We need a five-axis palletizing robot arm for our catalogue, sold with its pedestal and a foam vacuum gripper. The buyers are packaging-line integrators and smaller food and drink plants. They stack cartons by hand today and have no robot specialist on site. Plan on 300 a year. Parts and assembly should stay under about €38,000 each, without the control cabinet, which we buy in. It gives 200 V servo supplies, and the plant gives air at 6 bar.

It must carry 140 kg, gripper included, at 2,850 mm from its turning axis to the flange centre. Pallets may stand on any side, so it needs a whole turn, and stacks go up to 2 m. Speeds are 140°/s round the base, 115 and 135°/s for the two arm sections, 135°/s for the tilt and 420°/s for turning the load. The load normally hangs level, but sloping conveyors need 8° of tilt either way. Customers bring their own grippers too, so the flange is ISO 9409-1-125-6-M10. Our gripper takes cartons up to 20 kg, swung at up to 1 g, and must not lose its vacuum when a small carton leaves part of it uncovered.

Many of these go on mezzanines: keep the whole thing under 1,850 kg and on a patch of floor 1.25 m square. Plants move it with an ordinary forklift with tines 100 mm wide. It lives in dust and splashes, so IP54. We have machining, welding, painting and assembly here, and the usual outside suppliers for castings, forgings, pressings, mouldings, extrusions, gears, heat treatment, composites, sheet and tube work, drives and electrics.

The designer's answer:

## What 140 kg does at the end of a long arm

The payload weighs 1,373 N. At 2.6 m from a shoulder axis that is 3,570 N m before the arm's own weight. The other hard case is the swing: arm and load have an estimated 2,080 kg m² about the waist at full reach, so at 140°/s they hold 6.2 kJ.

The shoulder stands 240 mm ahead of the waist axis. The lower arm is 1,130 mm long and the forearm 1,510 mm, with a 150 mm rise at the elbow. The 900 mm pedestal puts the shoulder 1,620 mm above the floor. Placing a carton at 2 m needs the wrist at about 2,330 mm; without the pedestal it would end at 2,311 mm.

## Keeping the weight off the shoulder

| Choice | Alternative | Why the alternative loses |
|---|---|---|
| Elbow drive on the turret, with crank and parallel link | Drive at the elbow | Its 88 kg add 975 N m, and the shoulder carries the payload at 2.6 m instead of 1.13 m: 2,020 N m more |
| No balancer | Counterweight | 4,100 N m at 0.5 m takes 836 kg, which breaks the mass limit |
| Driven pitch axis | Levelling rods | Rods keep the flange level but cannot tilt it 8° |
| Wrist motors behind the elbow | Motors at the wrist | 19.5 kg moved forward cost 330 N m at the elbow |

With the link, the shoulder needs an estimated 4,100 N m and the elbow 2,700. A drive at the elbow would push the shoulder past 7,000.

The link's lever shrinks as the arms straighten or fold, so they stay 25 to 155° apart. At 25° the elbow's peak torque pulls 11,400 / (0.4 × sin 25°) = 67 kN. The link's bar sees about 46 MPa across a tooling hole, up to three times that at the hole's edge, and buckles near 120 kN. Its 55 mm pins see 67 kN × 37.75 mm / 16,330 mm³ = 155 MPa.

The 25° limit would leave a 1,500 mm forearm 9 mm short of the reach, and a straighter arm would load the link harder. Instead the forearm is 10 mm longer, which at its 14° slope adds 9.7 mm of reach and costs the elbow about 14 N m more from the payload.

## Five drives from two motor sizes

Output torque is motor torque × ratio × 0.85, capped by the reducer.

| Axis | Ratio | Gives, rated / peak N m | Needs, N m | Motor rpm at full speed |
|---|---|---|---|---|
| Waist | 129.6 | 3,300 / 9,700 | 8,470 to reach speed in 0.6 s | 3,024 |
| Shoulder | 192.75 | 4,900 / 12,200 | 4,100 held | 3,694 |
| Elbow | 135 | 3,440 / 11,400 | 2,700 held | 3,038 |
| Pitch | 135.4 | 800 / 2,000 | 412, load centre 300 mm off | 3,046 |
| Tool | 46.0 | 310 / 1,000 | 297, a 1.2 × 0.8 m load to speed in 0.6 s | 3,218 |

All motors run to 4,000 rpm. The shoulder brake holds 35 × 192.75 = 6,750 N m before losses and the elbow's 4,725, so the unbalanced arm stays up without power. One 5.5 kW motor serves three axes and one 2.5 kW motor serves two, which helps the cost aim. Shoulder and elbow share a reducer size and its mounting plate.

## Two drives through one forearm

The pitch motor turns a 57.15 mm tube, then a mitre pair and an 80:1 reducer. The tool motor turns a shaft inside that tube, then mitres, three spur gears down the fork's side, more mitres and a 41:1 reducer. Pitching also turns the tool train, and the controller corrects for it.

The tube, loaded with the inner shaft, whirls near 3,550 rpm; the two run at 1,800 and 2,870. A bearing at mid-length steadies the inner shaft.

## A whole turn with a hard end

A 44 mm pin meeting a fixed 36 mm stop at 268 mm radius loses 80 / 268 rad, or 17° of the turn. So the pin pushes a slider 49 mm along a bar, and the waist stops at 182° each way. Behind the slider stands a steel sleeve. It carries the drive's peak, 9,700 / 0.268 = 36 kN, at 92 MPa, and folds in a crash: an estimated 86 kN × 78 mm = 6.7 kJ, against the swing's 6.2. A drive still pushing would add 36 kN × 78 mm = 2.8 kJ, too much for it. Polyurethane buffers end the swings of the lower arm and the forearm.

## Metal where it is needed

At 300 a year, sand-casting patterns pay for themselves on the large hollow shapes, while die-casting tools would not. Castings need draft, cores with a way out and 3 mm of stock on joint faces.

| Pieces | Material | Process and what it asks |
|---|---|---|
| Base, waist table, turret, lower arm, crank, link, elbow housing | Ductile iron | Sand-cast, then milled or bored |
| Forearm, wrist neck, fork | A356-T6 | Sand-cast; light at the far end; washers under screw heads |
| Pedestal, fork pockets | S235 | Sawn tube and cut plate, welded; the robot's seat is milled afterwards |
| Pins, shoulder plates | 42CrMo4 | Turned |
| Spur gears | 16MnCr5 | Turned, hobbed, case-hardened, bores ground |
| Drive shafts | S355 | Tube with welded ends, seats ground after welding |
| Encoder caps | PC-ABS V0 | Moulded, with straight draw |
| Wrist covers, pivot caps, gripper body | Aluminium 6061-T6 | Turned or milled |
| Sheet covers, brackets | Mild steel; S355 for the hose and tool brackets | Laser-cut, bent where needed |

The turret's cheek beside the lower arm is solid under its ring, because the link's pull tilts it. A bulkhead in the lower arm keeps the box square behind its cable windows.

## Holding a carton

The foam has four rows of 11 cells, each of 497 mm². At 0.6 bar they pull 44 × 497 mm² × 0.06 N/mm² = 1,312 N. A 20 kg carton swung sideways at 1 g, with friction of 0.5, needs 589 N, and porous cartons on a swinging arm call for a factor of 2, or 1,178 N. Three rows would pull 984 N, a factor of only 1.7, so the pad is 149 mm wide to take the fourth. Each cell has a 0.8 mm restrictor, so an open one leaks about 5 l/min; all 44 leak 220, against the ejector's 300, which shrinks as the vacuum deepens.

## Cables that survive the turn

The harness hangs down the waist axis, straight for 1,020 mm between two clamps, into a closed well in the pedestal. Half a turn twists it by 176° per metre; the cables' life at that twist needs a test. It then runs inside the lower arm and through the elbow; the tool's lines lie mostly under covers on the forearm's back. A rotary union lets the pad turn while its hose stays still.

Motors, reducers, bearings, seals, union, ejector and connectors are bought.

## Building and servicing it

Weld the pedestal, bolt on the base, then add waist reducer, table and turret. Lower arm and crank go between the cheeks and their reducers enter from outside. The elbow housing follows, held by pins from outside, then link, forearm and shafts. The wrist is built up on the forearm so that each mitre pair goes into mesh by itself and can be shimmed. Gripper, harness and the last covers finish the job. Grease ports, bolted motors and renewable crush sleeves serve maintenance. For plants without a robot specialist, setting pins and marks bring each axis back to a known angle; easy teaching is still to be asked of the cabinet's maker.

## Check against the brief

| Target | Verdict |
|---|---|
| 140 kg | To be tested; calculated torques fit, with the shoulder at 84% of rating, but the waist's ramps ask 8,470 N m of 3,300 rated, so its heating over a cycle must be worked out |
| 2,850 mm reach | Met, 2,851 mm with the flange level |
| Speeds | To be tested; the fastest motor turns at 3,694 of 4,000 rpm, but the waist's 0.6 s ramp ends at 8,470 N m × 2.44 rad/s / 0.85 = 24 kW from a 5.5 kW motor, and the shoulder's full lift takes 9.7; both must be checked against the motor's curve, and the ramp may have to be longer |
| Whole turn | Met, ±180° |
| 2 m stacks | Met from 1,250 to 2,380 mm radius, from the floor to 400 mm above the stack |
| 8° tilt | Met, 10° toward or away from the robot |
| ISO flange | Met, six M10 on 125 mm, 80 mm recess, 10 mm dowel hole |
| 20 kg cartons at 1 g | To be tested; 1,312 N calculated with all 44 cells covered, against the 1,178 needed; small cartons must be lighter or slower |
| Partly uncovered gripper | To be tested; 220 l/min worst leak calculated, but the ejector's curve must show how many cells may stay open at 0.6 bar |
| 1,850 kg | Met on an estimate of 1,659 kg |
| 1.25 m square | Met, 1,120 × 1,110 mm; the loads on a mezzanine's floor and anchors are still to be calculated |
| 100 mm tines | Met, 114.3 mm inside the pockets and 104.6 mm past the screw heads between them |
| IP54 | To be tested |
| Cost | Not costed, which must be done against €38,000 before release; shared motors and reducers, sand castings and stock tube serve it |

Weak spots: the crush sleeve's energy is an estimate and needs a crush test, and the sleeve must grow unless the drive is sure to be off before it lands. Turret and lower arm need strain gauges, and the first castings need cutting up. The fork's idler runs close to its flank limit at peak torque, so its life needs a sum. The link's cap passes the waist motor by only about 2.5 mm, to be checked against the tolerances.

design.py (build123d, millimetres) builds the pieces and their assembly, and ends with product, the parts list, where each made piece names the folder of its shop programs. Its other words: bodies: what moves as one, the first standing still; joins: how the copies of a body hold; joints: a tree, each at 0 in the pose drawn; stops: copies that meet at the end of a range; loops: pins that close a linkage; couples: gears, screws, belts and cables; followers: pushed along until they touch; order: each copy with the way it comes from, and how far; show: about six seconds of the product at work; stands: false if it is held, hung or bolted down; mounted: what a wall, door or bench holds; pushed: stays until it is moved on; yearly: how many are made in a year; spec: the ratings, loads, sizes and flows of such a product; drives: what moves each axis; tools: tool points with their payload; harnesses: wires and cables with their ends, holds and runs, cut to length. Part 1 of 6:

FILE: design.py
"""Five-axis palletizing robot, 140 kg, 2850 mm reach, on its pedestal and with a foam vacuum gripper.

Each link has X along it, Y along its pitch axis and Z up. Castings are drawn as cast and then machined.
"""
from collections import defaultdict, namedtuple
from math import acos, asin, atan2, cos, degrees, hypot, pi, radians, sin, sqrt, tan

from build123d import *


Bolting = namedtuple("Bolting", "spots d length grip")  # cap screws; grip: from the joint face to under the head
Bearing = namedtuple("Bearing", "d od w")  # also seals and washers
Key = namedtuple("Key", "w h length in_shaft in_hub form", defaults="A")  # DIN 6885; form A has round ends, B square ones
Gear = namedtuple("Gear", "module teeth z0 z1")
Mitre = namedtuple("Mitre", "module teeth face bore front back hub step mount")  # lengths from the cones' apex; mount: behind its shim
Motor = namedtuple("Motor", "size flange length spigot shaft shaft_length bearing key tip_screw screws")


def polar(r, angle):
    return r * cos(radians(angle)), r * sin(radians(angle))


def circle_of(pcd, count, first=0):
    return [polar(pcd / 2, first + 360 * k / count) for k in range(count)]


def groups_of(pcd, middles, offsets):
    return [polar(pcd / 2, middle + offset) for middle in middles for offset in offsets]


def grid(xs, ys):
    return [(x, y) for x in xs for y in ys]


def port(d, spots=((0, 0),)):
    """Tapped holes for plugs and fittings."""
    return Bolting(list(spots), d, 0, 0)


def both(*sizes):
    return [side * size for size in sizes for side in (-1, 1)]


# ---------------------------------------------------------------- Axes and pose
SHOULDER_OUT, SHOULDER_UP = 240, 720
LOWER_ARM, FOREARM, ELBOW_RISE, WRIST_DROP = 1130, 1510, 150, 220
CRANK = 400
BASE_TURN, WAIST_POSE, SHOULDER_POSE, FOREARM_POSE, TOOL_POSE = -55, -35, 64, 48, 54
WAIST_RANGE, SHOULDER_RANGE, FOREARM_RANGE, PITCH_TILT, TOOL_RANGE = (-180, 180), (-55, 100), (-12, 100), 10, (-360, 360)
BEND_RANGE = (25, 155)  # between the two arms
OVERRUN, BEND_OVERRUN = 2, 0.5  # the buffers stand so many degrees behind the software's limits
# Mastering: a setting pin goes across the waist at 0, the shoulder at MASTER_POSE and the elbow at 0; witness marks line up at the zero of pitch and tool.
# That finds the motor's turn, and the encoder's recorded count gives the rest.
MASTER_PIN, MASTER_POSE, MASTER_RADIUS, WAIST_MASTER, WITNESS, WITNESS_ANGLE = 10, -45, 220, [(-216, 160)], 3, 130

# ---------------------------------------------------------------- Shop sizes
FIT, PRESS, RUN = 0.08, 0.03, 0.05  # play of a spigot, interference of a pin, gap inside a bought unit
SEAT, SMALL_SEAT, SLIDE = 0.02, 0.011, 0.02  # interference of a bearing's ring (m5 on shafts, N7 in bores), that of small bearings, and the play of a ring that slides
WARM_SEAT = 0.045  # that of an 80 ring in aluminium (P7), which stays tight to 78 C
DIAMOND_PLAY, DIAMOND_LANDS, DIAMOND_WAIST = 0.05, {6: 1, 10: 2.5, 12: 2.5}, 0.8  # a diamond pin's head: its play in an H7 hole, the width of its lands, and its share of the diameter across the relief
DIAMOND_PRESS = 0.02  # interference of its shank, p6 in H7
DRAFT, STOCK, LEAD_IN, ROOT_RADIUS, BACKLASH = 1.5, 3, 0.6, 0.8, 0.1
PITCH = {3: 0.5, 4: 0.7, 5: 0.8, 6: 1, 8: 1.25, 10: 1.5, 12: 1.75, 16: 2, 20: 2.5}
CLEARANCE = {3: 3.4, 4: 4.5, 5: 5.5, 6: 6.6, 8: 9, 10: 11, 12: 13.5, 16: 17.5, 20: 22}
HEAD = {3: (5.5, 2.5), 4: (7, 3), 5: (8.5, 4), 6: (10, 5), 8: (13, 6), 10: (16, 8), 12: (18, 10), 16: (24, 14), 20: (30, 17)}  # ISO 4762
COVER_SHEET, BRACKET_SHEET, STOUT_SHEET = 1.9, 3.04, 4.76
BEND = {BRACKET_SHEET: 4, STOUT_SHEET: 7}
CORD, GLAND, GLAND_WIDTH = 3, 2.35, 4  # O-rings and their grooves
GREASE_THREAD, SHIM = 10, 1  # shims are picked to set the taper bearings' preload, and the mitres' backlash and contact
WASHERS = {8: Bearing(8.4, 16, 1.6), 10: Bearing(10.5, 20, 2), 12: Bearing(13, 24, 2.5), 16: Bearing(17, 30, 3), 20: Bearing(21, 37, 3)}  # ISO 7089, 300 HV: 210 MPa on aluminium at full preload, 290 on iron
SEAT_STOCK, SPOT_FACE = 2, 18  # cut from a casting under its washers
GASKET, GASKET_GAP = 1.5, 1.25  # flat rubber, free and squeezed
PANEL_GASKET, PANEL_GAP = 3, 2.4
# Cap screws are of class 12.9. All screws and plugs go in with sealing thread locker, and flange
# sealant closes the metal faces of grease rooms that have no O-ring; neither is drawn

# ---------------------------------------------------------------- Pedestal
PEDESTAL_HEIGHT = 900
FRAME_LENGTH, FRAME_WIDTH, FRAME_SHIFT = 1080, 1000, -95
BEAM, LEG, RAIL, TUBE_WALL, TUBE_CORNER = (152.4, 177.8), (177.8, 177.8), (152.4, 101.6), 6.35, 12
LEG_SPOTS, RAIL_HEIGHT = grid(both(410), both(405)), 490
DECK = (1020, 920, 25.4)
DECK_SEAT, DECK_TOOLING = DECK[2] - 1.4, grid((-390, 200), both(335))  # the plate's thickness under the robot, milled after welding
# The harness's sleeved trunk hangs free down the waist's axis into a closed well, and turns back up to the base there.
# A metre of it lies straight between two clamps, so the waist twists it by 180 degrees a metre at most.
WELL, WELL_AT, WELL_DEPTH, WELL_WINDOW_Z = (304.8, 101.6), (-100, -3.4), 710, -612
TWIST_SPAN, WELL_BEND, CLAMP_BAR, PLUG_WELD = 1020, 105, (276, 30, 19.05), 8
FOOT, ANCHOR_SPOTS, ANCHOR_HOLE, VENT = (300, 300, 19.05), grid(both(120), both(120)), 22, 20
LEG_LENGTH = PEDESTAL_HEIGHT - DECK_SEAT - BEAM[1] - FOOT[2]
RAIL_LENGTH = 2 * LEG_SPOTS[-1][0] - LEG[0]

# ---------------------------------------------------------------- Base
BASE_FOOT, BASE_BODY, BASE_WALL, BASE_ROOF, BASE_SEAT, BASE_BOSS = (690, 620, 32), (660, 476, 182), 15, 30, 190, 360
BOX_REAR, BOX_BODY, BOX_WINDOW, BOX_MIDDLE = -570, (260, 300, 232), (236, 150), 116  # connector box
BASE_RIB = (24, 100)  # on its front: width and top
BASE_BOLTS = Bolting(grid(both(52, 156), both(282)), 20, 55, BASE_FOOT[2] - SEAT_STOCK)  # clear of the fork pockets
BASE_LEDGE, BASE_LEDGE_Y = (440, 232, 70), 378  # the sweep of the cutter that mills their washers' seat
BASE_DOWELS = [(0, y) for y in both(278)]
POCKET, POCKET_LENGTH, POCKET_X, POCKET_Z, POCKET_PAD = (127, 101.6), 150, 340, 136, 240
STRAP, STRAP_X = (230, 90, 15.88), 225  # the strap's screws stand round STRAP_X
STRAP_SCREWS = Bolting(grid(both(22), both(22)), 16, 40, STRAP[2])
PANEL = (280, 196)
PANEL_SCREWS = Bolting(grid(both(43, 129), both(87)) + grid(both(129), [0]), 6, 16, STOUT_SHEET + PANEL_GAP)
EARTH_STUDS, NUT_HEIGHT, STAR_WASHER, EARTH_LUG, LUG_REACH = Bolting(grid((-95, -45, 5, 55), [-64]), 6, 20, STOUT_SHEET), 5.2, Bearing(6.4, 11, 0.7), Bearing(6.4, 11, 1), 17
POWER_INLET, POWER_SPOT, SIGNAL_INLET, SIGNAL_SPOT = (76, 86), (15, 0), (36, 86), (88, 0)  # cut-outs of size 32B and 16B heavy-duty sockets
POWER_SCREWS, SIGNAL_SCREWS = (Bolting(grid(both(x), both(51.5)), 4, 8, 3) for x in (33.5, 16))
BATTERY_BOX, BATTERY_SPOT = (78, 78, 82), (-74, 0)  # four D cells
BATTERY_SCREWS = Bolting(grid(both(28), both(47)), 4, 8, 3)
AIR_SPOTS, AIR_THREAD, AIR_SHANK, INLET_DEPTH = [(-420, y) for y in both(55)], 12, 20, 16
AIR_HEXAGON, AIR_NECK, AIR_SLEEVE = (41, 30), (26, 38), (36, 72)  # across, and top

# ---------------------------------------------------------------- Waist; heights from the base's underside
WAIST_CARRIER, WAIST_BODY, WAIST_FLANGE, WAIST_SPIGOT, WAIST_HOLLOW = 320, 412, 470, 400, 138
WAIST_FACE, WAIST_TOP, WHEEL_SEAT = 280, 292, 304
WAIST_RATIO = 36
WAIST_CARRIER_SCREWS = Bolting(circle_of(250, 12, 15), 16, 110, 84)
WAIST_WHEEL, WAIST_PINION = Gear(2.5, 108, 0, 25), Gear(2.5, 30, -66, -37)
WHEEL_SCREWS = Bolting(circle_of(148, 6), 8, 20, 12)
WAIST_BEARING, WAIST_SEAL = Bearing(120, 150, 16), Bearing(100, 120, 12)
CABLE_TUBE, CABLE_TUBE_SCREWS = Bearing(88, WAIST_SEAL.d, 190), Bolting(circle_of(116, 4, 45), 5, 16, 6)
TABLE, TABLE_TOP, DOME, DOME_TOP, GEAR_ROOM, GEAR_ROOF = (560, 490), 330, 332, 368, 290, 334  # the turret's foot is a casting of its own
WAIST_MOTOR_ANGLE, TABLE_TOOLING = 199, grid((-245, -170), both(200))
TABLE_SCREWS = Bolting([spot for k, spot in enumerate(circle_of(440, 16, 11.25)) if k not in (8, 9)], 16, 60, 32)
MAST_SHEET, MAST_Y, MAST_X, MAST_WIDTH, MAST_BEND, MAST_CLAMP = 6.35, 22, 100, 60, 9, 455
MAST_SCREWS = Bolting(grid((MAST_X - 16, MAST_X + 16), [MAST_Y + 42]), 8, 20, MAST_SHEET)
WAIST_GREASE = [polar(110, -50), polar(110, 100)]  # inlet and vent
WAIST_DRAIN, TUBE_MOUTH = 212, 4  # the reducer's low outlet; the radius of the cable tube's mouths
TUBE_PLUG, COLLAR_HEIGHT, COLLAR_SCREWS = 20, 42, Bolting(circle_of(133, 4, 60), 5, 16, 6)  # foam closes the cable tube from a collar that turns with the harness
# The waist's stop stands behind the reducer: a pin under the table pushes a slider along a bar, so that a whole turn is free. The slider
# lands on a mild steel sleeve, which holds the drive's peak torque (36 kN) at 92 MPa. In a crash the sleeve folds at 86 kN over 78 mm: 6.7 kJ,
# against 6.2 of the loaded arm at full reach and speed. Its first fold takes 130 kN, under which nothing else yields; sleeve and rings are then renewed.
STOP_PIN_RADIUS, STOP_PIN, STOP_PIN_SEAT, STOP_PIN_END, SHRINK = 268, 44, (50, 45), 249, 0.07  # the pin is chilled and shrunk in
STOP_BOSS = (150, 32)  # on the table's front: its width, and how far it stands out
STOP_BAR, STOP_BAR_HOLE, STOP_BAR_Z, STOP_TRACK = 31.75, 32, 220, 186
STOP_LUG, STOP_CHEEKS = (124, 37, 258), (70, 76, STOP_PIN_END - 3)  # width, thickness and top; the gap between its cheeks, their length, and their top where the pin passes
CRUSH_TUBE, CRUSH_LENGTH, RING_BUFFER, RING_PROUD = (50.8, 2.6), 108, Bearing(31, 46.5, 10), 3  # a ring centres each end of the sleeve, and one softens the slider's landing
SLIDER, SLIDER_NOSE = (72, 50.8, 245), (36, 274)  # length, width and top; length and top
SLIDER_TRAVEL = round((STOP_PIN + SLIDER_NOSE[0]) / 2 + STOP_PIN_RADIUS * sin(radians(OVERRUN)))
STOP_LUG_Y = SLIDER[0] / 2 + SLIDER_TRAVEL + RING_PROUD + CRUSH_LENGTH

# ---------------------------------------------------------------- Turret and shoulder
CHEEK_RADIUS, CHEEK_IN, CHEEK_OUT, CHEEK_WALL, CHEEK_BORE = 208, 176, 250, 28, 330
TURRET_FRONT, TURRET_REAR, TURRET_FLOOR, TURRET_LIP, LIP_RADIUS, LIP_NOTCH = 275, -115, 34, 505, 35, (118, 12)
# The rear link's pull tilts both cheeks, the lower arm's most: that one is solid under its ring, and the front wall that ties them thickens toward its lip.
CHEEK_TAPER, CHEEK_COVE, FRONT_WALL_BACK = (40, 80), 40, (252, 378)  # the last: x at the turret's foot and at the shoulder's height
TURRET_OPENING, TURRET_BOLTS, TURRET_LEDGE = DOME / 2 + 6, 197, 213  # radii: of the U in its floor, of its screws, and of their milled seat
TURRET_SCREWS = Bolting(grid((-82, -15), both(TURRET_BOLTS)) + groups_of(2 * TURRET_BOLTS, [0], range(-38, 39, 19)), 16, 60, TURRET_FLOOR - SEAT_STOCK)
TURRET_DOWELS = [(222, y) for y in both(92)]
LEAD_HOLE, LEAD_SPOT, LEAD_WINDOW, LEAD_PLATE, LEAD_SLOT = 25, (172, 462), 90, 124, 15  # the window behind the plate passes the plugs
LEAD_SCREWS = Bolting(circle_of(109, 4, 45), 6, 12, BRACKET_SHEET)
TOOLING_HOLE, TOOLING_SPOTS = 9, [(235, 400), (120, 390), (85, 440), (-40, 400)]
SHOULDER_PLATE, PLATE_THICK, PLATE_FLOOR = 396, 20, -2
SHOULDER_CARRIER, SHOULDER_BODY, SHOULDER_FLANGE, SHOULDER_LENGTH, HUB_FACE = 250, 280, 325, 134, 170
SHOULDER_RATIO, ELBOW_RATIO = 192.75, 135
PLATE_SCREWS = Bolting(circle_of(368, 16, 11.25), 12, 30, 10)
CARRIER_SCREWS = Bolting(groups_of(212, (0, 90, 180, 270), (-16, 0, 16)), 16, 50, PLATE_THICK - PLATE_FLOOR)
CASE_SCREWS = Bolting(circle_of(304, 16, 11.25), 12, 50, 30)
INPUT_SEAL, SHOULDER_GREASE = Bearing(50, 72, 8), circle_of(224, 2, 119)  # inlet and outlet, over the reducer's ports
STOP_ANGLE, STOP_RADIUS, HUB_LUG, HUB_LUG_Y = 62, 240, (50, 104), -104  # the lug on the hub
BUFFER, FRONT_BUFFER, SHORT_BUFFER, BUFFER_WIDTH, BUFFER_HEIGHT = 110, 160, 70, 50, 40  # lengths; 180, 260 and 110 cm3 of polyurethane, renewed after a crash
FRONT_BUFFER_AT, BACK_BUFFER_AT, CRANK_BUFFER_AT = (115, -52), (682, 27, 72), (195, 144)  # on the arm's belly, on its back, and along the crank's edge
# The crank lands on a buttress of the lower arm, over a band of its wall that is 26 thick: 160 MPa at the elbow's peak torque.
FOLD_BRACKET, FOLD_BAND = (26, 130), [(172, 40), (200, 47, 60), (320, 97, 30), (380, 130), (172, 130)]  # depths at its tip and root; x and y

# ---------------------------------------------------------------- Motors and encoders
MAIN_MOTOR = Motor(174, 18, 222, 114.3, 35, 50, Bearing(40, 80, 18), Key(10, 8, 32, 5, 3.3), 10, Bolting(circle_of(200, 4, 45), 12, 35, 18))
WRIST_MOTOR = Motor(130, 12, 140, 110, 19, 58, Bearing(25, 47, 12), Key(6, 6, 32, 3.5, 2.8), 6, Bolting(circle_of(145, 4, 45), 8, 25, 12))
MOTOR_SPIGOT = 4
MOTOR_SEAT = MOTOR_SPIGOT + GLAND
SHAFT_SHOULDER, SOCKET_RIM, SOCKET_HEIGHT, BRAKE_SOCKET = 8, 7, 22, 44
POWER_PLUG, WRIST_PLUG, BRAKE_PLUG, SIGNAL_PLUG = (46, 38, 52, 40), (26, 15, 34, 23), (21, 13, 30, 17), (15, 9, 26, 12)  # across, height of the elbow, length of the outlet, thread
AIR_ELBOW, PLUG_NUT, SOCKET_SHANK, SOCKET_MOUTH = (15, 8, 17, 12), 7, 8, 12
MAIN_CAP, WRIST_CAP, CAP_STEP, CAP_CROWN, CAP_HEIGHT, CAP_WALL, CAP_SOCKET = 156, 124, 24, 76, 44, 2.5, 49
CAP_RIM, CAP_GASKET = 2, (5, 3)  # the cap stands on its bosses, and its rim squeezes a foam ring so wide and thick
CAP_SCREWS = Bolting(circle_of(100, 4, 45), 4, 30, CAP_STEP)
BOARD, BOARD_THICK, BOARD_LIFT = 64, 1.6, 8
BOARD_SCREWS = Bolting(circle_of(54, 3, 90), 3, 8, BOARD_THICK)
MAGNET, MAGNET_SEAT = Bearing(8, 10, 6), 2.5  # in a brass cup on the rotor's end

# ---------------------------------------------------------------- Lower arm, crank and rear link
HUB_RADIUS, HUB_END, HUB_FLANGE, ARM_WALL = 180, 52, 35, 12
ARM_ROWS = [(0, -152, 46, -177, 177, 14), (100, -152, 48, -177, 166, 14), (200, -148, 74, -176, 134, 14), (300, -134, 118, -173, 92, 16),
            (400, -110, 140, -168, 72, 18), (520, -98, 150, -160, 68, 18), (660, -112, 160, -146, 68, 18), (800, -152, 180, -128, 72, 18),
            (940, -178, 184, -106, 78, 18), (LOWER_ARM, -182, 182, -80, 80, 16)]  # x, y from and to, z from and to, corner radius
EAR_RADIUS, EAR_IN, EAR_OUT, CROTCH = 84, 113, 190, 1020
WINDOW_WIDTH, WINDOW_FRONT, WINDOW_BACK, WINDOW_CORNER = 116, 935, 850, 15
# The windows leave the arm's box open at the fork. A bulkhead behind them keeps it square while the waist's swing twists it.
BULKHEAD_X, BULKHEAD, BULKHEAD_COVE, BULKHEAD_HOLE, BULKHEAD_HOLE_Z = 830, 10, 4, 100, -36  # the harness and the core pass its hole
HUB_SLOT, HUB_SLOT_Y, HUB_SLOT_LEAN = (70, 34), -5, 22  # the harness's way in, half round the hub: its width and the radius of its ends
HAND_HOLE, HAND_HOLE_AT = 90, (450, 20, 76)
HAND_SCREWS = Bolting(circle_of(112, 4, 45), 6, 12, COVER_SHEET)
ELBOW_BEARING, ELBOW_SEAL, ELBOW_SEAT = Bearing(55, 100, 22.75), Bearing(80, 100, 10), 130  # 30211
ELBOW_CAP, ELBOW_CAP_SCREWS, ELBOW_CAP_TURN, EAR_BOSS = 162, Bolting(circle_of(146, 4), 6, 16, 6), 25, (24, 28)
CAP_GLAND, CAP_CHANNEL, CHANNEL_WIDTH = -14, -28, 6  # grease runs round the channel, into the cap and out through the rollers
LUG_RADIUS, LUG_IN, LUG_OUT, PIN_SPIGOT = 52, 54, 110, (50, 30)
ELBOW_PIN_SCREW = Bolting([(0, 0)], 16, 90, 70)
CRANK_IN, CRANK_HUB_IN, CRANK_ROOT, CRANK_EYE, CRANK_TOOLING = 120, 104, 120, 58, circle_of(160, 4, 45)
LINK_Y, LINK_EYE, LINK_WIDTH, LINK_BAR = 86, 124, 60, (72, 30)  # at full reach the bar passes beside the crank's hub
# As the forearm swings down past plumb, a lug on the crank's hub lands on the short buffer.
CRANK_LUG, CRANK_LUG_REACH = [(-BUFFER_WIDTH / 2, 0, 8), (50, 0), (20, 84), (-BUFFER_WIDTH / 2, 32, 12)], 230  # across the buffer's face and away from it; its tip from the axis
CRANK_FLOOR, LINK_WEB, LINK_TOOLING = 8, 16, grid((125, 200, LOWER_ARM - 200, LOWER_ARM - 125), [0])
LINK_BEARING, LINK_SEAL, LINK_LAND = Bearing(45, 85, 20.75), Bearing(55, 72, 8), 13  # 30209
LINK_ABUTMENT, ELBOW_ABUTMENT = 75, 88  # bores of what bears on the cups, clear of the cages
LINK_CAP_SCREWS = Bolting(circle_of(104, 4, 45), 6, 16, 6)
LINK_CROWN, LINK_CAP_ROOF, HEAD_RECESS = 16.5, 4.5, (44, 14.5)  # the crown passes the waist motor on the way to the crank's buffer; it is recessed for the screw's head
END_PLATE, END_SCREW = Bearing(13.5, 56, 8), Bolting([(0, 0)], 12, 30, 8.5)
LINK_SHANK, LINK_COLLAR, PIN_FILLET, PIN_PLATE = 55, (69, 3), 1.2, 68  # the link's 67 kN at peak torque bend the pin with 155 MPa
RING_EDGE, RING_SHORT = 0.5, 1.75  # the rings' corner radius; by so much a taper bearing's inner ring is narrower than the bearing

# ---------------------------------------------------------------- Elbow housing and forearm; lengths from the elbow
HOUSING_FRONT, HOUSING_RADIUS, HOUSING_FLAT, HOUSING_WALL, HOUSING_PILOT = 55, 124, 104, 12, 150
GEARBOX, GEARBOX_FRONT, GEARBOX_FLOOR, GEARBOX_REAR, MOTOR_PLATE = (280, 120), -66, -84, -140, (284, 136, 14)
# The tail is a cored box that widens toward its root, and flares into both lugs and the gearbox. It sees 110 MPa, and 185 in its fillets, at the elbow's peak torque with the arms 25 or 155 degrees apart.
TAIL_Y, TAIL_EDGE, TAIL_COVE, BRIDGE = (2, 52), 14, 11, -36  # the pin's seat, two radii and the front of the bridge between the lugs
TAIL_SIDE = [(BRIDGE, -34, 22), (BRIDGE, 104), (-124, 104), (-124, 58, 20), (-CRANK - 54, 52, 52), (-CRANK - 54, -60, 50), (-290, -35, 200), (-150, -48, 200)]  # x, z and radius
TAIL_PLAN = [(-CRANK - 60, -12), (-84, -54, 30), (-84, -100), (0, -100), (0, 100), (-84, 100), (-84, 49, 36), (-CRANK - 60, 49)]  # x, y and radius
TAIL_CORE_SIDE = [(-58, -10, 14), (-58, 36, 14), (-92, 44, 30), (-150, 28, 100), (-350, 26, 18), (-350, -16, 18), (-280, -11, 200), (-150, -19, 200)]
TAIL_CORE_PLAN, TAIL_WINDOW, TAIL_WINDOWS = [(-CRANK, 5), (0, -42), (0, 24), (-CRANK, 24)], 26, grid((-326, -190), [6])  # the windows hold the core
GROMMET_HOLE, GROMMET_BORE, GROMMET_SPOTS = 50, 21, [(-8, 24), (-22, 36)]  # floor and roof; they pass the wrist motors' plugs
HOUSING_RIB, HOUSING_RIB_THICK = [(-72, 100), (45, 100), (45, 122), (-45, 136, 30), (-72, 136)], 16
MOTOR_PLATE_SCREWS, MOTOR_PLATE_DOWELS = Bolting(grid(both(127), both(33)), 8, 20, 5), grid(both(132), [0])
PITCH_PINION, PITCH_WHEEL = Gear(2, 26, -66, -48), Gear(2, 44, 4, 20)
TOOL_PINION, TOOL_WHEEL = Gear(2, 33, -44, -28), Gear(2, 37, -5, 10)
WRIST_MOTOR_Y = PITCH_WHEEL.module * (PITCH_WHEEL.teeth + PITCH_PINION.teeth) / 2
ROOT_FLANGE, WRIST_FLANGE, FLANGE_THICK, NECK_LENGTH = 250, 194, 22, 187
ROOT_BORE, NOSE_BORE = 110, 64
FOREARM_END = FOREARM - NECK_LENGTH
FOREARM_ROWS = [(70, -84, 84, -84, 80, 70), (120, -70, 70, -70, 66, 56), (200, -62, 62, -62, 58, 46), (400, -59, 59, -59, 57, 42),
                (900, -59, 59, -57, 57, 42), (1110, -63, 63, -59, 57, 44), (1240, -62, 62, -60, 58, 48), (FOREARM_END - 15, -68, 68, -68, 66, 58)]
FOREARM_WALL, RAIL_TOP, RAIL_WIDTH, GROOVE_WIDTH, GROOVE_FLOOR, GROOVE_START = 10, 64, 76, 34, 42, 205
RAMP_FOOT, RAMP_TOP, PAD_TOP, PAD_END, SADDLE_WIDTH, RAMP_GROOVE = (995, RAIL_TOP), (1160, 146), 110, 1262, 112, (46, 30)
RAMP_LENGTH, RAMP_ANGLE = hypot(RAMP_TOP[0] - RAMP_FOOT[0], RAMP_TOP[1] - RAIL_TOP), degrees(atan2(RAMP_TOP[1] - RAIL_TOP, RAMP_TOP[0] - RAMP_FOOT[0]))
DUCT_COVER, RAMP_COVER = (300, RAMP_FOOT[0] - 2, 70), (4, 180, 84)  # from, to, width
DUCT_SCREWS, RAMP_SCREWS = Bolting(grid((312, 630, 975), both(27)), 6, 12, COVER_SHEET), Bolting(grid((25, 155), both(34)), 6, 12, COVER_SHEET)
BOSSES, BOSS_Y, BOSS, BOSS_THREAD = [(305, 60), (430, 60), (975, 60), (1035, 90)], 54, 22, Bolting([(0, 0)], 8, 12, 0)  # x and top of the seats for the user's equipment
BOSS_FLARE, SADDLE_EDGE = [(25, 13.5, 0), (4, 2, -18)], 4  # half-axes and height
NOSE_BLEND = [(56, -70), (70, -30, 40), (79, -FLANGE_THICK + 1)]  # into the wrist flange
ROOT_SCREWS = Bolting(groups_of(216, (0, 180), (-47, -24, 0, 24, 47)), 12, 45, FLANGE_THICK)
ROOT_DOWELS = groups_of(220, [90], both(54))
NECK_SCREWS, NECK_DOWELS = Bolting(groups_of(170, (0, 90, 180, 270), (-14, 0, 14)), 10, 45, FLANGE_THICK), [polar(82, 45)]
OUTLET_BRACKET, OUTLET_X, OUTLET_SPOTS = (76, 34, 42), RAMP_TOP[0] + 6, grid(both(11), [22])  # width, foot, height
OUTLET_SCREWS = Bolting(grid([24], both(29)), 6, 12, BRACKET_SHEET)
HOSE_BRACKET, HOSE_BRACKET_AT, HOSE_BRACKET_TURN = (44, 36, 104), (1238, -6), 105
HOSE_BRACKET_SCREWS = Bolting(grid([25], both(12)), 6, 16, STOUT_SHEET)
CONDUIT, HOSE_CLAMP, CONDUIT_WAY = 36, (58, 26, 48), [(5, 70, 230), (30, 170, 140), (25, 200, 20)]  # the way: from the pitch axis
HOSE_CLAMP_SCREWS = Bolting(grid(both(22), [0]), 6, 20, STOUT_SHEET)

# ---------------------------------------------------------------- Nested drive shafts
PITCH_TUBE, TOOL_TUBE = (57.15, 2.4), (22.225, 1.2)  # outside, wall; together they would whirl at 3550 rpm, and run to 1800 and 2870
TUBE_BEARING, CORE_BEARING, STEADY_BEARING = Bearing(40, 68, 15), Bearing(17, 30, 7), Bearing(17, 26, 5)  # the last steadies the inner shaft's middle, and draws out with it
STEADY_BORE, STEADY_FUNNEL, STUB_BORE = 16, 10, 26.5
TUBE_SEAL, CORE_SEAL = Bearing(45, 62, 8), Bearing(20, 28, 6)  # they close the grease rooms of gearbox and neck round both shafts
TUBE_RACE, CORE_RACE = Bearing(40, 45, 17), Bearing(17, 20, 30.5)  # hardened rings under the lips; two small ones space a second bearing 67 behind the first
GUARD_X, GUARD_FLANGE, GUARD_SPIGOT, GUARD_SCREWS = -60, 96, 7, Bolting(circle_of(84, 4, 45), 5, 16, 6)  # the rear seal's carrier goes on as a tube between shaft and harness
JOURNAL_SPIGOT, JOURNAL_STUB, SOCKET, SOCKET_BORE, SOCKET_STUB, JOINT_PIN, JOINT_PINS = 36, 60, 24, 16, 50, 5, (9, 27)  # where the inner shaft's halves meet
WAVE_SPRING = Bearing(22.7, 29.8, 2)  # as fitted; the inner shaft's rear bearing floats on it
TUBE_KEY, CORE_KEY, SIDE_KEY = Key(6, 6, 16, 3.5, 2.8), Key(5, 5, 20, 3, 2.3, "B"), Key(6, 6, 14, 3.5, 2.8, "B")  # 26 MPa at rated torque, 85 at peak
LARGE_MITRE, SMALL_MITRE = Mitre(2.5, 30, 13, 40, 31, 41, 56, 50, 56), Mitre(2.5, 20, 11, 17, 20, 28, 28, 26, 43)  # 970 MPa on the small flanks at peak torque, 1370 with a load factor of 2
MITRE_SCREW, MITRE_SCREW_AT, END_GAP = 6, 45.5, 1  # a gear under an end washer overhangs its shaft by the gap
MITRE_SHIMS = {LARGE_MITRE: Bearing(40, 50, SHIM), SMALL_MITRE: Bearing(17, 24, SHIM)}
CORE_TIP = SMALL_MITRE.front + END_GAP
CORE_SEAT, CORE_SINK = SMALL_MITRE.mount - CORE_TIP, SMALL_MITRE.mount + CORE_BEARING.w - LARGE_MITRE.front
TUBE_SEAT, TUBE_STUB, CORE_STUB, WELD_SPIGOT = 25, 70, 102, 20
CORE_SEAL_AT, CORE_BACKING = CORE_SINK + 2 + CORE_SEAL.w, CORE_SEAT + CORE_BEARING.w + 2 * CORE_RACE.w
TUBE_SEAL_AT, SEAL_LAND = LARGE_MITRE.mount + TUBE_BEARING.w + 2 + TUBE_SEAL.w, (56, 4)
TUBE_KEY_AT, CORE_KEY_AT = 15, 10.5
SLEEVE, SLEEVE_NOSE, SLEEVE_SEAT, SLEEVE_FLANGE, SLEEVE_THICK = 80, 76.5, 76, 112, 6
SLEEVE_SCREWS = Bolting(circle_of(98, 6), 5, 16, SLEEVE_THICK)
END_WASHERS = {10: Bearing(10.5, 45, 4), 6: Bearing(6.4, 26, 2), 5: Bearing(5.3, 22, 2)}
CIRCLIPS = {12: (11.5, 1, 1.3, 1.8), 20: (19, 1.2, 1.3, 2.6), 40: (37.5, 1.75, 1.85, 4.4), 68: (71, 2.5, 2.65, 6.1), 80: (83.5, 2.5, 2.65, 7)}  # DIN 471 and 472: groove, ring, slot, width at the back

# ---------------------------------------------------------------- Wrist; sizes from the pitch axis
NECK_PROFILE, BARREL, NECK_ROOM, NECK_SIDE = [(69, -163), (62, -140), (55, -100), (50, -50), (47, 0)], 100, 84, -69
NECK_BLEND, DRUM_BLEND, BARREL_COLLAR, SEAM, NECK_EARS, NECK_EAR = 12, 20, (106, -56), 1.5, circle_of(182, 2, 22), 24
NECK_SPINE, SPINE_WIDTH = [(-150, 20), (-12, 20), (-12, 44), (-94, 62, 30), (-150, 62)], 64
DRUM_FLANGE, DRUM_BACK, DRUM_FACE, DRUM_SEAT = 176, 26, 52, 49
PITCH_CARRIER, PITCH_BODY, PITCH_FLANGE, PITCH_END, PITCH_RATIO = 146, 160, 192, 116, 80
DRUM_RADIUS, DRUM_IN, DRUM_OUT = 98, 57, 99
DRUM_SCREWS = Bolting(groups_of(128, (-90, 0, 90), both(7.5, 22.5)), 8, 35, DRUM_SEAT - DRUM_BACK - SEAT_STOCK)
DRUM_DOWELS = [polar(64, 45)]
PITCH_CASE_SCREWS = Bolting(circle_of(177, 12, 15), 8, 35, PITCH_END - DRUM_OUT)
DRUM_COVER, DRUM_COVER_SCREWS = (160, 26), Bolting(circle_of(144, 6), 5, 30, 21)
STOP_PAD, STOP_PAD_AT, STOP_PAD_SCREWS = (32, 44), (-116, 62), Bolting(grid([0], both(12)), 4, 10, BRACKET_SHEET)  # the pitch range ends well short of it
SIDE_IN, SIDE_FLOOR, SIDE_OUT, SIDE_COVER, SIDE_ROOM = -74, -83, -104, 7, 38
SIDE_OUTLINE = [(-50, 62, 14), (-64, -42, 250), (-50, -147, 14), (50, -147, 14), (64, -42, 250), (50, 62, 14)]
SIDE_SCREWS = Bolting(grid(both(40), (50, -135)) + grid(both(52), [-42]), 6, 16, 3)
SIDE_GEAR, IDLER = Gear(2, 22, 90, 103), Gear(2, 30, 90, 102)
SIDE_PLUGS = [(0, 31), (0, -135)]  # grease inlet and outlet
SHAFT_RECESS, IDLER_SOCKET = 32, 5  # inside the cover
LAY_DROP = SIDE_GEAR.module * (SIDE_GEAR.teeth + IDLER.teeth)
SUPPORT_BEARING, CROSS_BEARING, IDLER_BEARING, IDLER_PIN = Bearing(55, 80, 13), Bearing(20, 42, 12), Bearing(12, 32, 10), 10
SUPPORT_SEAL, SUPPORT_SEAT, SUPPORT_MOUTH, CROSS_FLOAT, LOWER_ROOM = LINK_SEAL, NECK_SIDE + 10, -40, 0.05, 58
TRUNNION_BORE = SUPPORT_BEARING.d + SLIDE
TRUNNION_FLANGE, TRUNNION_SCREWS = 74, Bolting(groups_of(65, (0, 180), both(35)), 4, 12, 5)
FORK_PLAN, FORK_DECK, FORK_FACE, FORK_HUMP = (196, 200, 50), -102, -150, 76
HUMP_BLEND, CHEEK_BLEND, MARK_PAD, MARK_PAD_ANGLE = 6, 4, (24, 30), 25  # the pad for the pitch axis's zero mark
TOOL_SPIGOT, TOOL_FLANGE, TOOL_FLATS, TOOL_BODY, TOOL_FACE, TOOL_RATIO = 150, 220, 196, 182, -202, 41
TOOL_CASE_SCREWS = Bolting(groups_of(200, (45, 135, 225, 315), (-10, 0, 10)), 8, 35, 20)
ISO_FLANGE, ISO_RECESS, ISO_DOWELS = 160, 80, [(62.5, 0)]  # ISO 9409-1-125-6-M10
ISO_SCREWS, FLANGE_SCREWS, FLANGE_PILOT = Bolting(circle_of(125, 6, 30), 10, 40, 25), Bolting(circle_of(100, 12, 15), 8, 20, 9), 60
FLANGE_DOWELS = [(-50, 0)]

# ---------------------------------------------------------------- Gripper; heights from the tool flange
UNION_LENGTH, UNION_RING, RING_TOP, RING_BOTTOM, VACUUM_BORE = 64, 200, -6, -38, 12
PAD, PAD_CORNER, SOLE, FOAM, PLENUM = (372, 149, 22), 16, 3.04, 20, (340, 113, 12)
KEY_HOLE = 14.5  # the key's way through the foam
PAD_SCREWS, SOLE_SCREWS = Bolting(grid(both(28), both(28)), 8, 25, PAD[2] - PLENUM[2]), Bolting(grid(both(46, 108, 170), both(62.5)), 4, 12, SOLE + GASKET_GAP)
# The pad is for cartons to 20 kg, swung at up to 1 g: its cells pull 1310 N at 0.6 bar of vacuum.
# Each has a restrictor, so that an uncovered one leaks only 5 l/min.
SUCTION_SPOTS, RESTRICTOR, FOAM_CELL = grid(range(-155, 156, 31), (-43.5, -14.5, 14.5, 43.5)), 0.8, (24, 22, 6)
VALVE, VALVE_ANGLE, SWITCH_BOX, SWITCH_ANGLE = (70, 64, 56), 225, (46, 54, 26), -30
SOLENOID, SWITCH_DISPLAY = (44, 13, 14), (28, 17, 2, 0, -24)
VACUUM_PORT, PORT_RISE, NOZZLE, UNION_SEAL = 8, 6, (32, 20), 95
RING_SCREWS = Bolting(grid(both(15), [0]), 5, 30, 22)
FILTER, FILTER_X = (40, 24), 158
STAY_X, STAY_WIDTH, STAY_BOLT_Z = -30, 32, -124  # keeps the union's ring from turning
STAY_SCREWS = Bolting(grid([0], both(8)), 6, 12, BRACKET_SHEET)
TOOL_BRACKET, TOOL_BRACKET_Y = (60, 120, 140), 198
TOOL_BRACKET_SCREWS = Bolting(grid([112], (-18, 6)), 5, 16, STOUT_SHEET)

# ---------------------------------------------------------------- Harness clips
CLIP_BAND, CLIP_WIDTH, CLIP_SCREW = 2.8, 17, Bolting([(0, 0)], 6, 10, 2)
TRUNK, ARM_BUNDLE, MOTOR_BUNDLE, TOOL_BUNDLE = 37, 24, 17, 12


# ================================================================ Sketches and features
FEATURES = []  # the machined features of the piece last built, for its programs
WAYS = {"+X": ((0, 1, 0), (1, 0, 0)), "-X": ((0, -1, 0), (-1, 0, 0)), "+Y": ((1, 0, 0), (0, 1, 0)),
        "-Y": ((1, 0, 0), (0, -1, 0)), "+Z": ((1, 0, 0), (0, 0, 1)), "-Z": ((1, 0, 0), (0, 0, -1))}
ORIGIN, FLIP, CUT = Location(), Rot(180, 0, 0), Mode.SUBTRACT


def facing(way, x=0, y=0, z=0):
    """A work plane that looks that way."""
    return Location(Plane((x, y, z), x_dir=WAYS[way][0], z_dir=WAYS[way][1]))


def rounded_wire(corners, radii, flowing=False):
    arcs = []
    for k, (corner, r) in enumerate(zip(corners, radii)):
        a, b = (corners[k - 1] - corner).normalized(), (corners[(k + 1) % len(corners)] - corner).normalized()
        half = radians(a.get_angle(b)) / 2
        arcs.append([corner + a * (r / tan(half)), corner + (a + b).normalized() * (r / sin(half) - r), corner + b * (r / tan(half))] if r else [corner])
    edges = []
    for corner, arc, following in zip(corners, arcs, arcs[1:] + arcs[:1]):
        if len(arc) > 1:
            edges.append(Edge.make_bezier(arc[0], *(end + (corner - end) * 0.55 for end in arc[::2]), arc[2]) if flowing else Edge.make_three_point_arc(*arc))
        edges.append(Edge.make_line(arc[-1], following[0]))
    return Wire(edges)


def outline(points):
    """A sketch through (x, y) or (x, y, corner radius)."""
    return Face(rounded_wire([Vector(*p[:2]) for p in points], [p[2] if len(p) > 2 else 0 for p in points]))


def oblong(w, h, r=0, x=0, y=0):
    return outline([(x - w / 2, y - h / 2, r), (x + w / 2, y - h / 2, r), (x + w / 2, y + h / 2, r), (x - w / 2, y + h / 2, r)])


def disc(d, x=0, y=0):
    return Face(Wire.make_circle(d / 2, Plane((x, y, 0))))


def octagon(size, flat, r=0):
    a, b = size / 2, flat / 2
    return outline([(x, y, r) for x, y in ((a, -b), (a, b), (b, a), (-b, a), (-a, b), (-a, -b), (-b, -a), (b, -a))])


def hull(*circles):
    """A sketch stretched round circles (x, y, radius), given anticlockwise."""
    pairs = list(zip(circles, circles[1:] + circles[:1]))
    ways = [degrees(atan2(b[1] - a[1], b[0] - a[0]) - acos((a[2] - b[2]) / hypot(b[0] - a[0], b[1] - a[1]))) for a, b in pairs]
    on = lambda c, angle: Vector(c[0], c[1]) + Vector(*polar(c[2], angle))
    edges = []
    for k, (a, b) in enumerate(pairs):
        edges.append(Edge.make_three_point_arc(on(a, ways[k - 1]), on(a, ways[k - 1] + (ways[k] - ways[k - 1]) % 360 / 2), on(a, ways[k])))
        edges.append(Edge.make_line(on(a, ways[k]), on(b, ways[k])))
    return Face(Wire(edges))


def pad(sketch, z0, z1, at=ORIGIN, draft=0, edge=0, mode=Mode.ADD):
    """Extrudes a sketch from z0 to z1, narrowing by the draft, with a radius on its far edge."""
    solid = extrude(Pos(0, 0, z0) * sketch, abs(z1 - z0), dir=(0, 0, 1 if z1 > z0 else -1), mode=Mode.PRIVATE).solid()
    if draft:
        walls = [face for face in solid.faces() if abs(face.normal_at().Z) < 0.5]
        solid = solid.draft(walls, Plane((0, 0, z0), z_dir=(0, 0, z1 - z0)), draft)
    if edge:
        solid = solid.fillet(edge, solid.edges().group_by(Axis.Z)[-1 if z1 > z0 else 0])
    add(at * solid, mode=mode)


def turned(profile, at=ORIGIN, mode=Mode.ADD):
    """Revolves a profile of (radius, z) or (radius, z, corner radius)."""
    plane = Plane(at)
    revolve(at * facing("-Y") * outline(profile), Axis(plane.origin, plane.z_dir), mode=mode)


def stepped(z0, outside, inside=(), edge=LEAD_IN, root=0):
    """The profile of a turned piece from z0 up: steps (diameter, up to z) outside and inside, with its edges chamfered, and a radius at the root of its shoulders."""
    def side(steps):
        starts = [z0] + [z for _, z in steps]
        return [(d / 2, z) for (d, end), start in zip(steps, starts) for z in (start, end)]
    corners = [Vector(*p) for p in side(outside) + side(inside or [(0, outside[-1][1])])[::-1]]
    profile = []
    for k, corner in enumerate(corners):
        a, b = corners[k - 1] - corner, corners[(k + 1) % len(corners)] - corner
        broken = corner.X > 0 and b.cross(a).Z > 0 and min(a.length, b.length) > 2.6 * edge > 0
        points = [corner + a.normalized() * edge, corner + b.normalized() * edge] if broken else [corner]
        radius = [root] if root and b.cross(a).Z < 0 else []
        profile += [(round(p.X, 4), round(p.Y, 4), *radius) for p in points]
    return profile


def lofted(rows, wall=0, mode=Mode.ADD):
    """A flowing cast body along X, with draft to both sides of z = 0; with wall, the room inside it."""
    rates = [[(v - u) / (b[0] - a[0]) for u, v in zip(a, b)] for a, b in zip(rows, rows[1:])]
    slopes = [rates[0], *([2 * p * q / (p + q) if p * q > 0 else 0 for p, q in zip(a, b)] for a, b in zip(rates, rates[1:])), rates[-1]]
    sections, count, lean = [], 16, tan(radians(DRAFT))
    for i in range(count + 1):
        x = rows[0][0] + (rows[-1][0] - rows[0][0]) * i / count
        k = max(j for j in range(len(rates)) if rows[j][0] <= x)
        h = rows[k + 1][0] - rows[k][0]
        t = (x - rows[k][0]) / h
        _, y0, y1, z0, z1, r = [(1 + 2 * t) * (1 - t) ** 2 * a + t * (1 - t) ** 2 * h * p + t * t * (3 - 2 * t) * b + t * t * (t - 1) * h * q
                                for a, b, p, q in zip(rows[k], rows[k + 1], slopes[k], slopes[k + 1])]
        y0, y1, z0, z1, r = y0 + wall, y1 - wall, z0 + wall, z1 - wall, r - wall / 2
        corners = [(y1, 0), (y1 - lean * z1, z1), (y0 + lean * z1, z1), (y0, 0), (y0 - lean * z0, z0), (y1 + lean * z0, z0)]
        sections.append(rounded_wire([Vector(x, y, z) for y, z in corners], [0, min(r, z1 - 3), min(r, z1 - 3), 0, r, r], flowing=True))
    add(Solid.make_loft(sections), mode=mode)


def faced(at, size, hole=0):
    """Mills the stock off a round pad, or an oblong one (w, h)."""
    FEATURES.append(dict(kind="face", at=at, size=size, hole=hole))
    pad(oblong(*size) if isinstance(size, tuple) else disc(size), 0, STOCK + 1, at, mode=CUT)


def back_faced(at, screws, rim):
    """Mills the stock off the back of a flange, as far in as its washers reach; at: on the flange's joint face."""
    hole = round(2 * hypot(*screws.spots[0])) - WASHERS[screws.d].od - 1
    FEATURES.append(dict(kind="back", at=at, hole=hole, rim=rim, depth=screws.grip))
    turned(stepped(-screws.grip - SEAT_STOCK - 1, [(rim + 2, -screws.grip)], [(hole, -screws.grip)], edge=0), at, CUT)


def ledge(at, sketch, depth):
    """Mills a seat for washers on the back of a foot, in from its edge as far as the sketch; at: on the foot's joint face."""
    FEATURES.append(dict(kind="ledge", at=at, sketch=sketch, depth=depth))
    pad(sketch, -depth, -depth - SEAT_STOCK - 1, at, mode=CUT)


def bored(at, d, depth, rough=0, fit=True, lead=True):
    """Opens a hole of the rough size to a seat with a lead-in, or to a plain recess."""
    FEATURES.append(dict(kind="bore", at=at, d=d, depth=depth, rough=rough, fit=fit, lead=fit and lead))
    mouth = [(d / 2, -LEAD_IN), (d / 2 + LEAD_IN, 0)] if fit and lead else [(d / 2, 0)]
    turned([(0, -depth), (d / 2, -depth), *mouth, (0, 0)], at, CUT)


def ring_groove(at, d):
    """The groove for a bore's circlip, from the work plane up."""
    FEATURES.append(dict(kind="groove", at=at, size=CIRCLIPS[d][0], width=CIRCLIPS[d][2]))
    pad(disc(CIRCLIPS[d][0]), 0, CIRCLIPS[d][2], at, mode=CUT)


def pocketed(at, sketch, depth):
    FEATURES.append(dict(kind="pocket", at=at, sketch=sketch, depth=depth))
    pad(sketch, -depth, 0, at, mode=CUT)

def holes(at, spots, steps, **words):
    """Holes from the work plane down, in steps of (diameter, depth)."""
    FEATURES.append(dict(kind="holes", at=at, spots=spots, steps=steps, **words))
    starts = [0] + [depth for _, depth in steps]
    profile = [(0, 0), *[(d / 2, -z) for (d, end), start in zip(steps, starts) for z in (start, end)], (0, -starts[-1])]
    cutter = Solid.revolve(facing("-Y") * outline(profile), 360, Axis.Z)
    add([at * Pos(x, y) * cutter for x, y in spots], mode=CUT, clean=False)


def drilled(at, spots, d, depth):
    holes(at, spots, [(d, depth)])


def reamed(at, spots, d, depth, through=False):
    holes(at, spots, [(d, depth + (not through))], ream=d, through=through)


def thread_depth(screws):
    return round(screws.length - screws.grip + 2 * PITCH[screws.d])


def tapped(at, screws, through=0):
    """Tapped holes under the joint face: blind, or through so much metal."""
    d, deep = screws.d, thread_depth(screws)
    steps = [(d, through)] if through else [(d, deep), (round(d - PITCH[d], 1), deep + 2 * PITCH[d])]
    holes(at, screws.spots, steps, tap=d, through=bool(through))


def grease_hole(at, depth):
    """Tapped for a nipple or plug, and drilled on into the grease room."""
    holes(at, [(0, 0)], [(GREASE_THREAD, GREASE_THREAD + 3), (GREASE_THREAD - PITCH[GREASE_THREAD], depth)], tap=GREASE_THREAD, through=False)


def witness_mark(at):
    drilled(at, [(0, 0)], WITNESS, WITNESS)


def cleared(at, screws, sunk=0):
    """Clearance holes over the joint face, counterbored so deep."""
    steps = [(HEAD[screws.d][0] + 2, sunk)] * bool(sunk) + [(CLEARANCE[screws.d], sunk + screws.grip)]
    holes(at * Pos(0, 0, screws.grip + sunk), screws.spots, steps, through=True)


def threads(at, screws, deep=None):
    """The tapped holes of a bought unit, for its entry in the product."""
    return [{"male": False, "d": screws.d, "pitch": PITCH[screws.d], "from": point(at, x, y), "to": point(at, x, y, -(deep or thread_depth(screws)))} for x, y in screws.spots]


def point(at, x=0, y=0, z=0):
    return [round(v, 4) for v in (at * Pos(x, y, z)).position]


def way(at, x=0, y=0, z=0):
    return [round(v, 6) for v in ((at * Pos(x, y, z)).position - at.position).normalized()]


def stride(at, x=0, y=0, z=0):
    return [round(v, 4) for v in (at * Pos(x, y, z)).position - at.position]


def key_sketch(key):
    """The seat of a key; that of a square-ended one runs on past both its ends."""
    return hull(*[(0, y, key.w / 2) for y in both((key.length - key.w * (key.form == "A")) / 2)])


def key_seat(key, shaft, z):
    pocketed(facing("+X", shaft / 2, 0, z), key_sketch(key), key.in_shaft)


def key_place(key, shaft, z):
    return facing("+X", shaft / 2 - key.in_shaft, 0, z)


def keyway(key, bore, z0, z1):
    pad(oblong(bore / 2 + key.in_hub, key.w, x=(bore / 2 + key.in_hub) / 2), z0, z1, mode=CUT)


def tooth_gap(module, teeth, backlash):
    """The space between two involute teeth of 20 degrees, about the X axis."""
    involute = lambda angle: tan(angle) - angle
    pitch = module * teeth / 2
    base, root, tip = pitch * cos(radians(20)), pitch - 1.25 * module, pitch + 1.15 * module
    start = max(base, root)
    half = lambda r: degrees(pi / 2 / teeth + backlash / 2 / pitch - involute(radians(20)) + involute(acos(base / r)))
    flank = [polar(r, half(r)) for r in (start, pitch, tip)]
    other, foot = [(x, -y) for x, y in flank], polar(root, half(start))
    floor = [other[0], *([(foot[0], -foot[1]), foot] if root < base else []), flank[0]]
    return Wire([Edge.make_three_point_arc(*flank), Edge.make_line(flank[-1], other[-1]), Edge.make_three_point_arc(*other[::-1]),
                 *[Edge.make_line(a, b) for a, b in zip(floor, floor[1:])]])


def tip_diameter(gear):
    return gear.module * (gear.teeth + 2)


def hobbed(gear):
    gap = Solid.extrude(Pos(0, 0, gear.z0) * Face(tooth_gap(gear.module, gear.teeth, BACKLASH)), (0, 0, gear.z1 - gear.z0))
    add([Rot(0, 0, 360 * (k + 0.5) / gear.teeth) * gap for k in range(gear.teeth)], mode=CUT, clean=False)


def meshed(driver_at, driver, at, gear):
    """The place of a gear, turned about its axis until it meshes with its driver."""
    a, b = Plane(driver_at), Plane(at)
    contact = a.origin + (a.z_dir + b.z_dir if isinstance(gear, Mitre) else (b.origin - a.origin) / 2)
    angle_a, angle_b = (degrees(atan2(p.to_local_coords(contact).Y, p.to_local_coords(contact).X)) for p in (a, b))
    same = 1 if a.z_dir.cross(contact - a.origin).dot(b.z_dir.cross(contact - b.origin)) > 0 else -1
    return at * Rot(0, 0, (angle_b - same * (angle_a * driver.teeth - 180) / gear.teeth) % (360 / gear.teeth))


def clip_place(at, d):
    """Where the screw of a P-clip stands whose bundle runs along Y over the work plane's origin."""
    return at * Pos(d / 2 + 9, 0)


# ================================================================ Pedestal
def box_tube(section, length, mitred=False):
    """Structural tube along X."""
    w, h = section
    with BuildPart() as tube:
        pad(oblong(w, h, TUBE_CORNER), -length / 2, length / 2, facing("+X"))
        pad(oblong(w - 2 * TUBE_WALL, h - 2 * TUBE_WALL, TUBE_CORNER - TUBE_WALL), -length / 2, length / 2, facing("+X"), mode=CUT)
        if mitred:
            pad(outline([(-length / 2 - w / 2, -w), (length / 2 + w / 2, -w), (0, length / 2 - w / 2)]), -h, h, mode=Mode.INTERSECT)
    return tube.part


def make_side_beam():
    return box_tube(BEAM, FRAME_LENGTH, mitred=True)


def make_cross_beam():
    return box_tube(BEAM, FRAME_WIDTH, mitred=True)


def make_leg():
    return box_tube(LEG, LEG_LENGTH)


def make_rail():
    return box_tube(RAIL, RAIL_LENGTH)


def make_foot_plate():
    with BuildPart() as plate:
        pad(oblong(*FOOT[:2], 15), 0, FOOT[2])
        drilled(Pos(0, 0, FOOT[2]), ANCHOR_SPOTS, ANCHOR_HOLE, FOOT[2])
        drilled(Pos(0, 0, FOOT[2]), [(0, 0)], VENT, FOOT[2])
    return plate.part


def make_deck_plate():
    with BuildPart() as plate:
        pad(oblong(*DECK[:2], 20, x=FRAME_SHIFT), 0, DECK[2])
        pad(oblong(WELL[0] - 2 * TUBE_WALL, WELL[1] - 2 * TUBE_WALL, TUBE_CORNER, *WELL_AT), 0, DECK[2], mode=CUT)
        pocketed(Pos((BOX_REAR + BASE_FOOT[0] / 2) / 2, 0, DECK[2]), oblong(BASE_FOOT[0] / 2 - BOX_REAR + 16, BASE_FOOT[1] + 16, 20), DECK[2] - DECK_SEAT)
        tapped(Pos(0, 0, DECK_SEAT), BASE_BOLTS, through=DECK_SEAT)
        reamed(Pos(0, 0, DECK_SEAT), BASE_DOWELS, 12, 15)
        drilled(Pos(0, 0, DECK[2]), DECK_TOOLING, TOOLING_HOLE, DECK[2] + 1)
    return plate.part


WELL_PLACE = Location(Plane((*WELL_AT, -DECK_SEAT - WELL_DEPTH / 2), x_dir=(0, 0, 1), z_dir=(0, -1, 0)))
WELL_WINDOW = facing("-Y", WELL_AT[0], WELL_AT[1] - WELL[1] / 2, WELL_WINDOW_Z)
CLAMP_BAR_PLACE, WELL_CLIPS = facing("-Y", -WELL_BEND, MAST_Y, MAST_CLAMP - TWIST_SPAN), [Rot(0, 0, turn) * Pos(-WELL_BEND, 0) for turn in (0, 180)]
PLUG_WELDS = grid(both(PANEL_SCREWS.spots[-1][0]), [MAST_CLAMP - TWIST_SPAN - WELL_WINDOW_Z])  # the clamp bar is plug-welded through the rear holes; the gasket closes the front ones


def make_cable_well():
    window = WELL_PLACE.inverse() * WELL_WINDOW
    with BuildPart() as well:
        add(box_tube(WELL, WELL_DEPTH))
        pocketed(window, oblong(*BOX_WINDOW, 15), TUBE_WALL + 0.5)
        tapped(window, PANEL_SCREWS, through=TUBE_WALL)
        for wall in (window, window * Pos(0, 0, -WELL[1]) * Rot(0, 180, 0)):
            holes(wall, PLUG_WELDS, [(PLUG_WELD, TUBE_WALL)], through=True)
    return well.part


def make_clamp_bar():
    with BuildPart() as bar:
        pad(oblong(*CLAMP_BAR[:2], 5, x=WELL_AT[0] + WELL_BEND), -CLAMP_BAR[2], 0)
        for place in WELL_CLIPS:
            tapped(clip_place(place, TRUNK), CLIP_SCREW)
    return bar.part


def make_well_floor():
    with BuildPart() as floor:
        pad(oblong(WELL[0] - TUBE_WALL, WELL[1] - TUBE_WALL, TUBE_CORNER - TUBE_WALL / 2), 0, STOUT_SHEET)
    return floor.part


def make_well_cover():
    with BuildPart() as cover:
        pad(oblong(*PANEL, 8), 0, STOUT_SHEET)
        cleared(ORIGIN, PANEL_SCREWS)
    return cover.part


def flat_gasket(outside, inside, screws, thick=GASKET):
    with BuildPart() as gasket:
        pad(outside, 0, thick)
        pad(inside, 0, thick, mode=CUT)
        cleared(ORIGIN, screws)
    return gasket.part


# ================================================================ Base and waist
STRAP_PLACES = [Location(Plane((end * STRAP_X, side * POCKET_PAD, POCKET_Z), x_dir=(end, 0, 0), z_dir=(0, side, 0))) for end, side in grid(both(1), both(1))]
PANEL_PLACE = facing("-X", BOX_REAR, 0, BOX_MIDDLE)
BASE_CLIP = facing("-Z", -255, 0, 110) * Rot(0, 0, 90)
PANEL_BOXES = {"Power inlet": (POWER_SPOT, POWER_INLET, POWER_SCREWS), "Signal inlet": (SIGNAL_SPOT, SIGNAL_INLET, SIGNAL_SCREWS), "Battery box": (BATTERY_SPOT, BATTERY_BOX, BATTERY_SCREWS)}
STOP_AXIS = facing("-Y", -STOP_PIN_RADIUS, 0, STOP_BAR_Z)
STOP_LUG_SPOTS, STOP_BAR_LENGTH = grid([-STOP_PIN_RADIUS], both(STOP_LUG_Y + STOP_LUG[1] / 2)), 2 * (STOP_LUG_Y + STOP_LUG[1])


def stop_lug(side):
    """A U round the end of the sleeve, in the base's rear corner."""
    rear, (slot0, slot1) = 6 - BASE_BODY[0] / 2, (x - STOP_PIN_RADIUS for x in both(STOP_CHEEKS[0] / 2))
    tip, back, front = STOP_LUG_Y - STOP_CHEEKS[1], STOP_LUG_Y + STOP_LUG[1], rear + STOP_LUG[0]
    corners = [(rear, tip, 8), (slot0, tip, 8), (slot0, STOP_LUG_Y, 8), (slot1, STOP_LUG_Y, 8), (slot1, tip, 8), (front, tip, 8), (front, back, 8), (rear, back, 56)]
    return outline([(x, side * y, r) for x, y, r in corners[::side]])


def base_casting():
    """The outside of the casting, and the room that its core leaves."""
    length, width, height = BASE_BODY
    with BuildPart() as outside:
        pad(oblong(*BASE_FOOT[:2], 40), -STOCK, BASE_FOOT[2], draft=DRAFT, edge=4)
        pad(oblong(length, width, 60), -STOCK, height, draft=DRAFT, edge=12)
        pad(oblong(*BOX_BODY[:2], 12, x=BOX_REAR + BOX_BODY[0] / 2 + 2), -STOCK, BOX_BODY[2], draft=DRAFT, edge=5)
        pad(oblong(PANEL[0] + 2, PANEL[1] + 2, 8), -20, STOCK, PANEL_PLACE)
        pad(disc(BASE_BOSS), height - 1, BASE_SEAT + 5 + STOCK, draft=DRAFT)
        pad(oblong(round(SLIDER[1]) + 4, SLIDER[0] + 2 * SLIDER_TRAVEL + 16, 6, -STOP_PIN_RADIUS), height - 1, STOP_TRACK + STOCK, draft=DRAFT)
        for side in both(1):
            pad(stop_lug(side), height - 14, STOP_LUG[2], draft=DRAFT, edge=4)
        pad(disc(2 * STOP_PIN_RADIUS + STOP_PIN + 20), STOP_LUG[2] + 1, STOP_CHEEKS[2], draft=10, edge=4, mode=CUT)
        pad(oblong(BASE_RIB[0], BASE_RIB[0], 5, x=length / 2 - 2), BASE_FOOT[2] - 1, BASE_RIB[1], draft=DRAFT, edge=3)
        for place in STRAP_PLACES:
            pad(oblong(84, 80, 8), -20, 0, place)
    with BuildPart() as room:
        pad(oblong(length - 2 * BASE_WALL, width - 2 * BASE_WALL, 45), -10, height - BASE_ROOF, draft=DRAFT, edge=12)
        pad(oblong(*BOX_WINDOW, 15), -30, 10, PANEL_PLACE)
        pad(oblong(BOX_BODY[1] - 2 * BASE_WALL - 8, BOX_BODY[2] - 2 * BASE_WALL, 15), 25 - BOX_BODY[0], -24, PANEL_PLACE)
        pad(oblong(BOX_WINDOW[0], height - BASE_ROOF - 2 * BASE_WALL, 15), BOX_REAR + 30, 30 - length / 2, facing("+X", z=(height - BASE_ROOF) / 2 + 1))
        for place in STRAP_PLACES:  # bosses behind the straps' threads
            pad(oblong(84, 90, 15), -42, 0, place, mode=CUT)
        pad(oblong(80, 30, 10, x=10), -50, 0, BASE_CLIP, mode=CUT)
    return outside.part, room.part


def cast(casting):
    outside, room = casting
    add(outside)
    if room:
        add(room, mode=CUT)
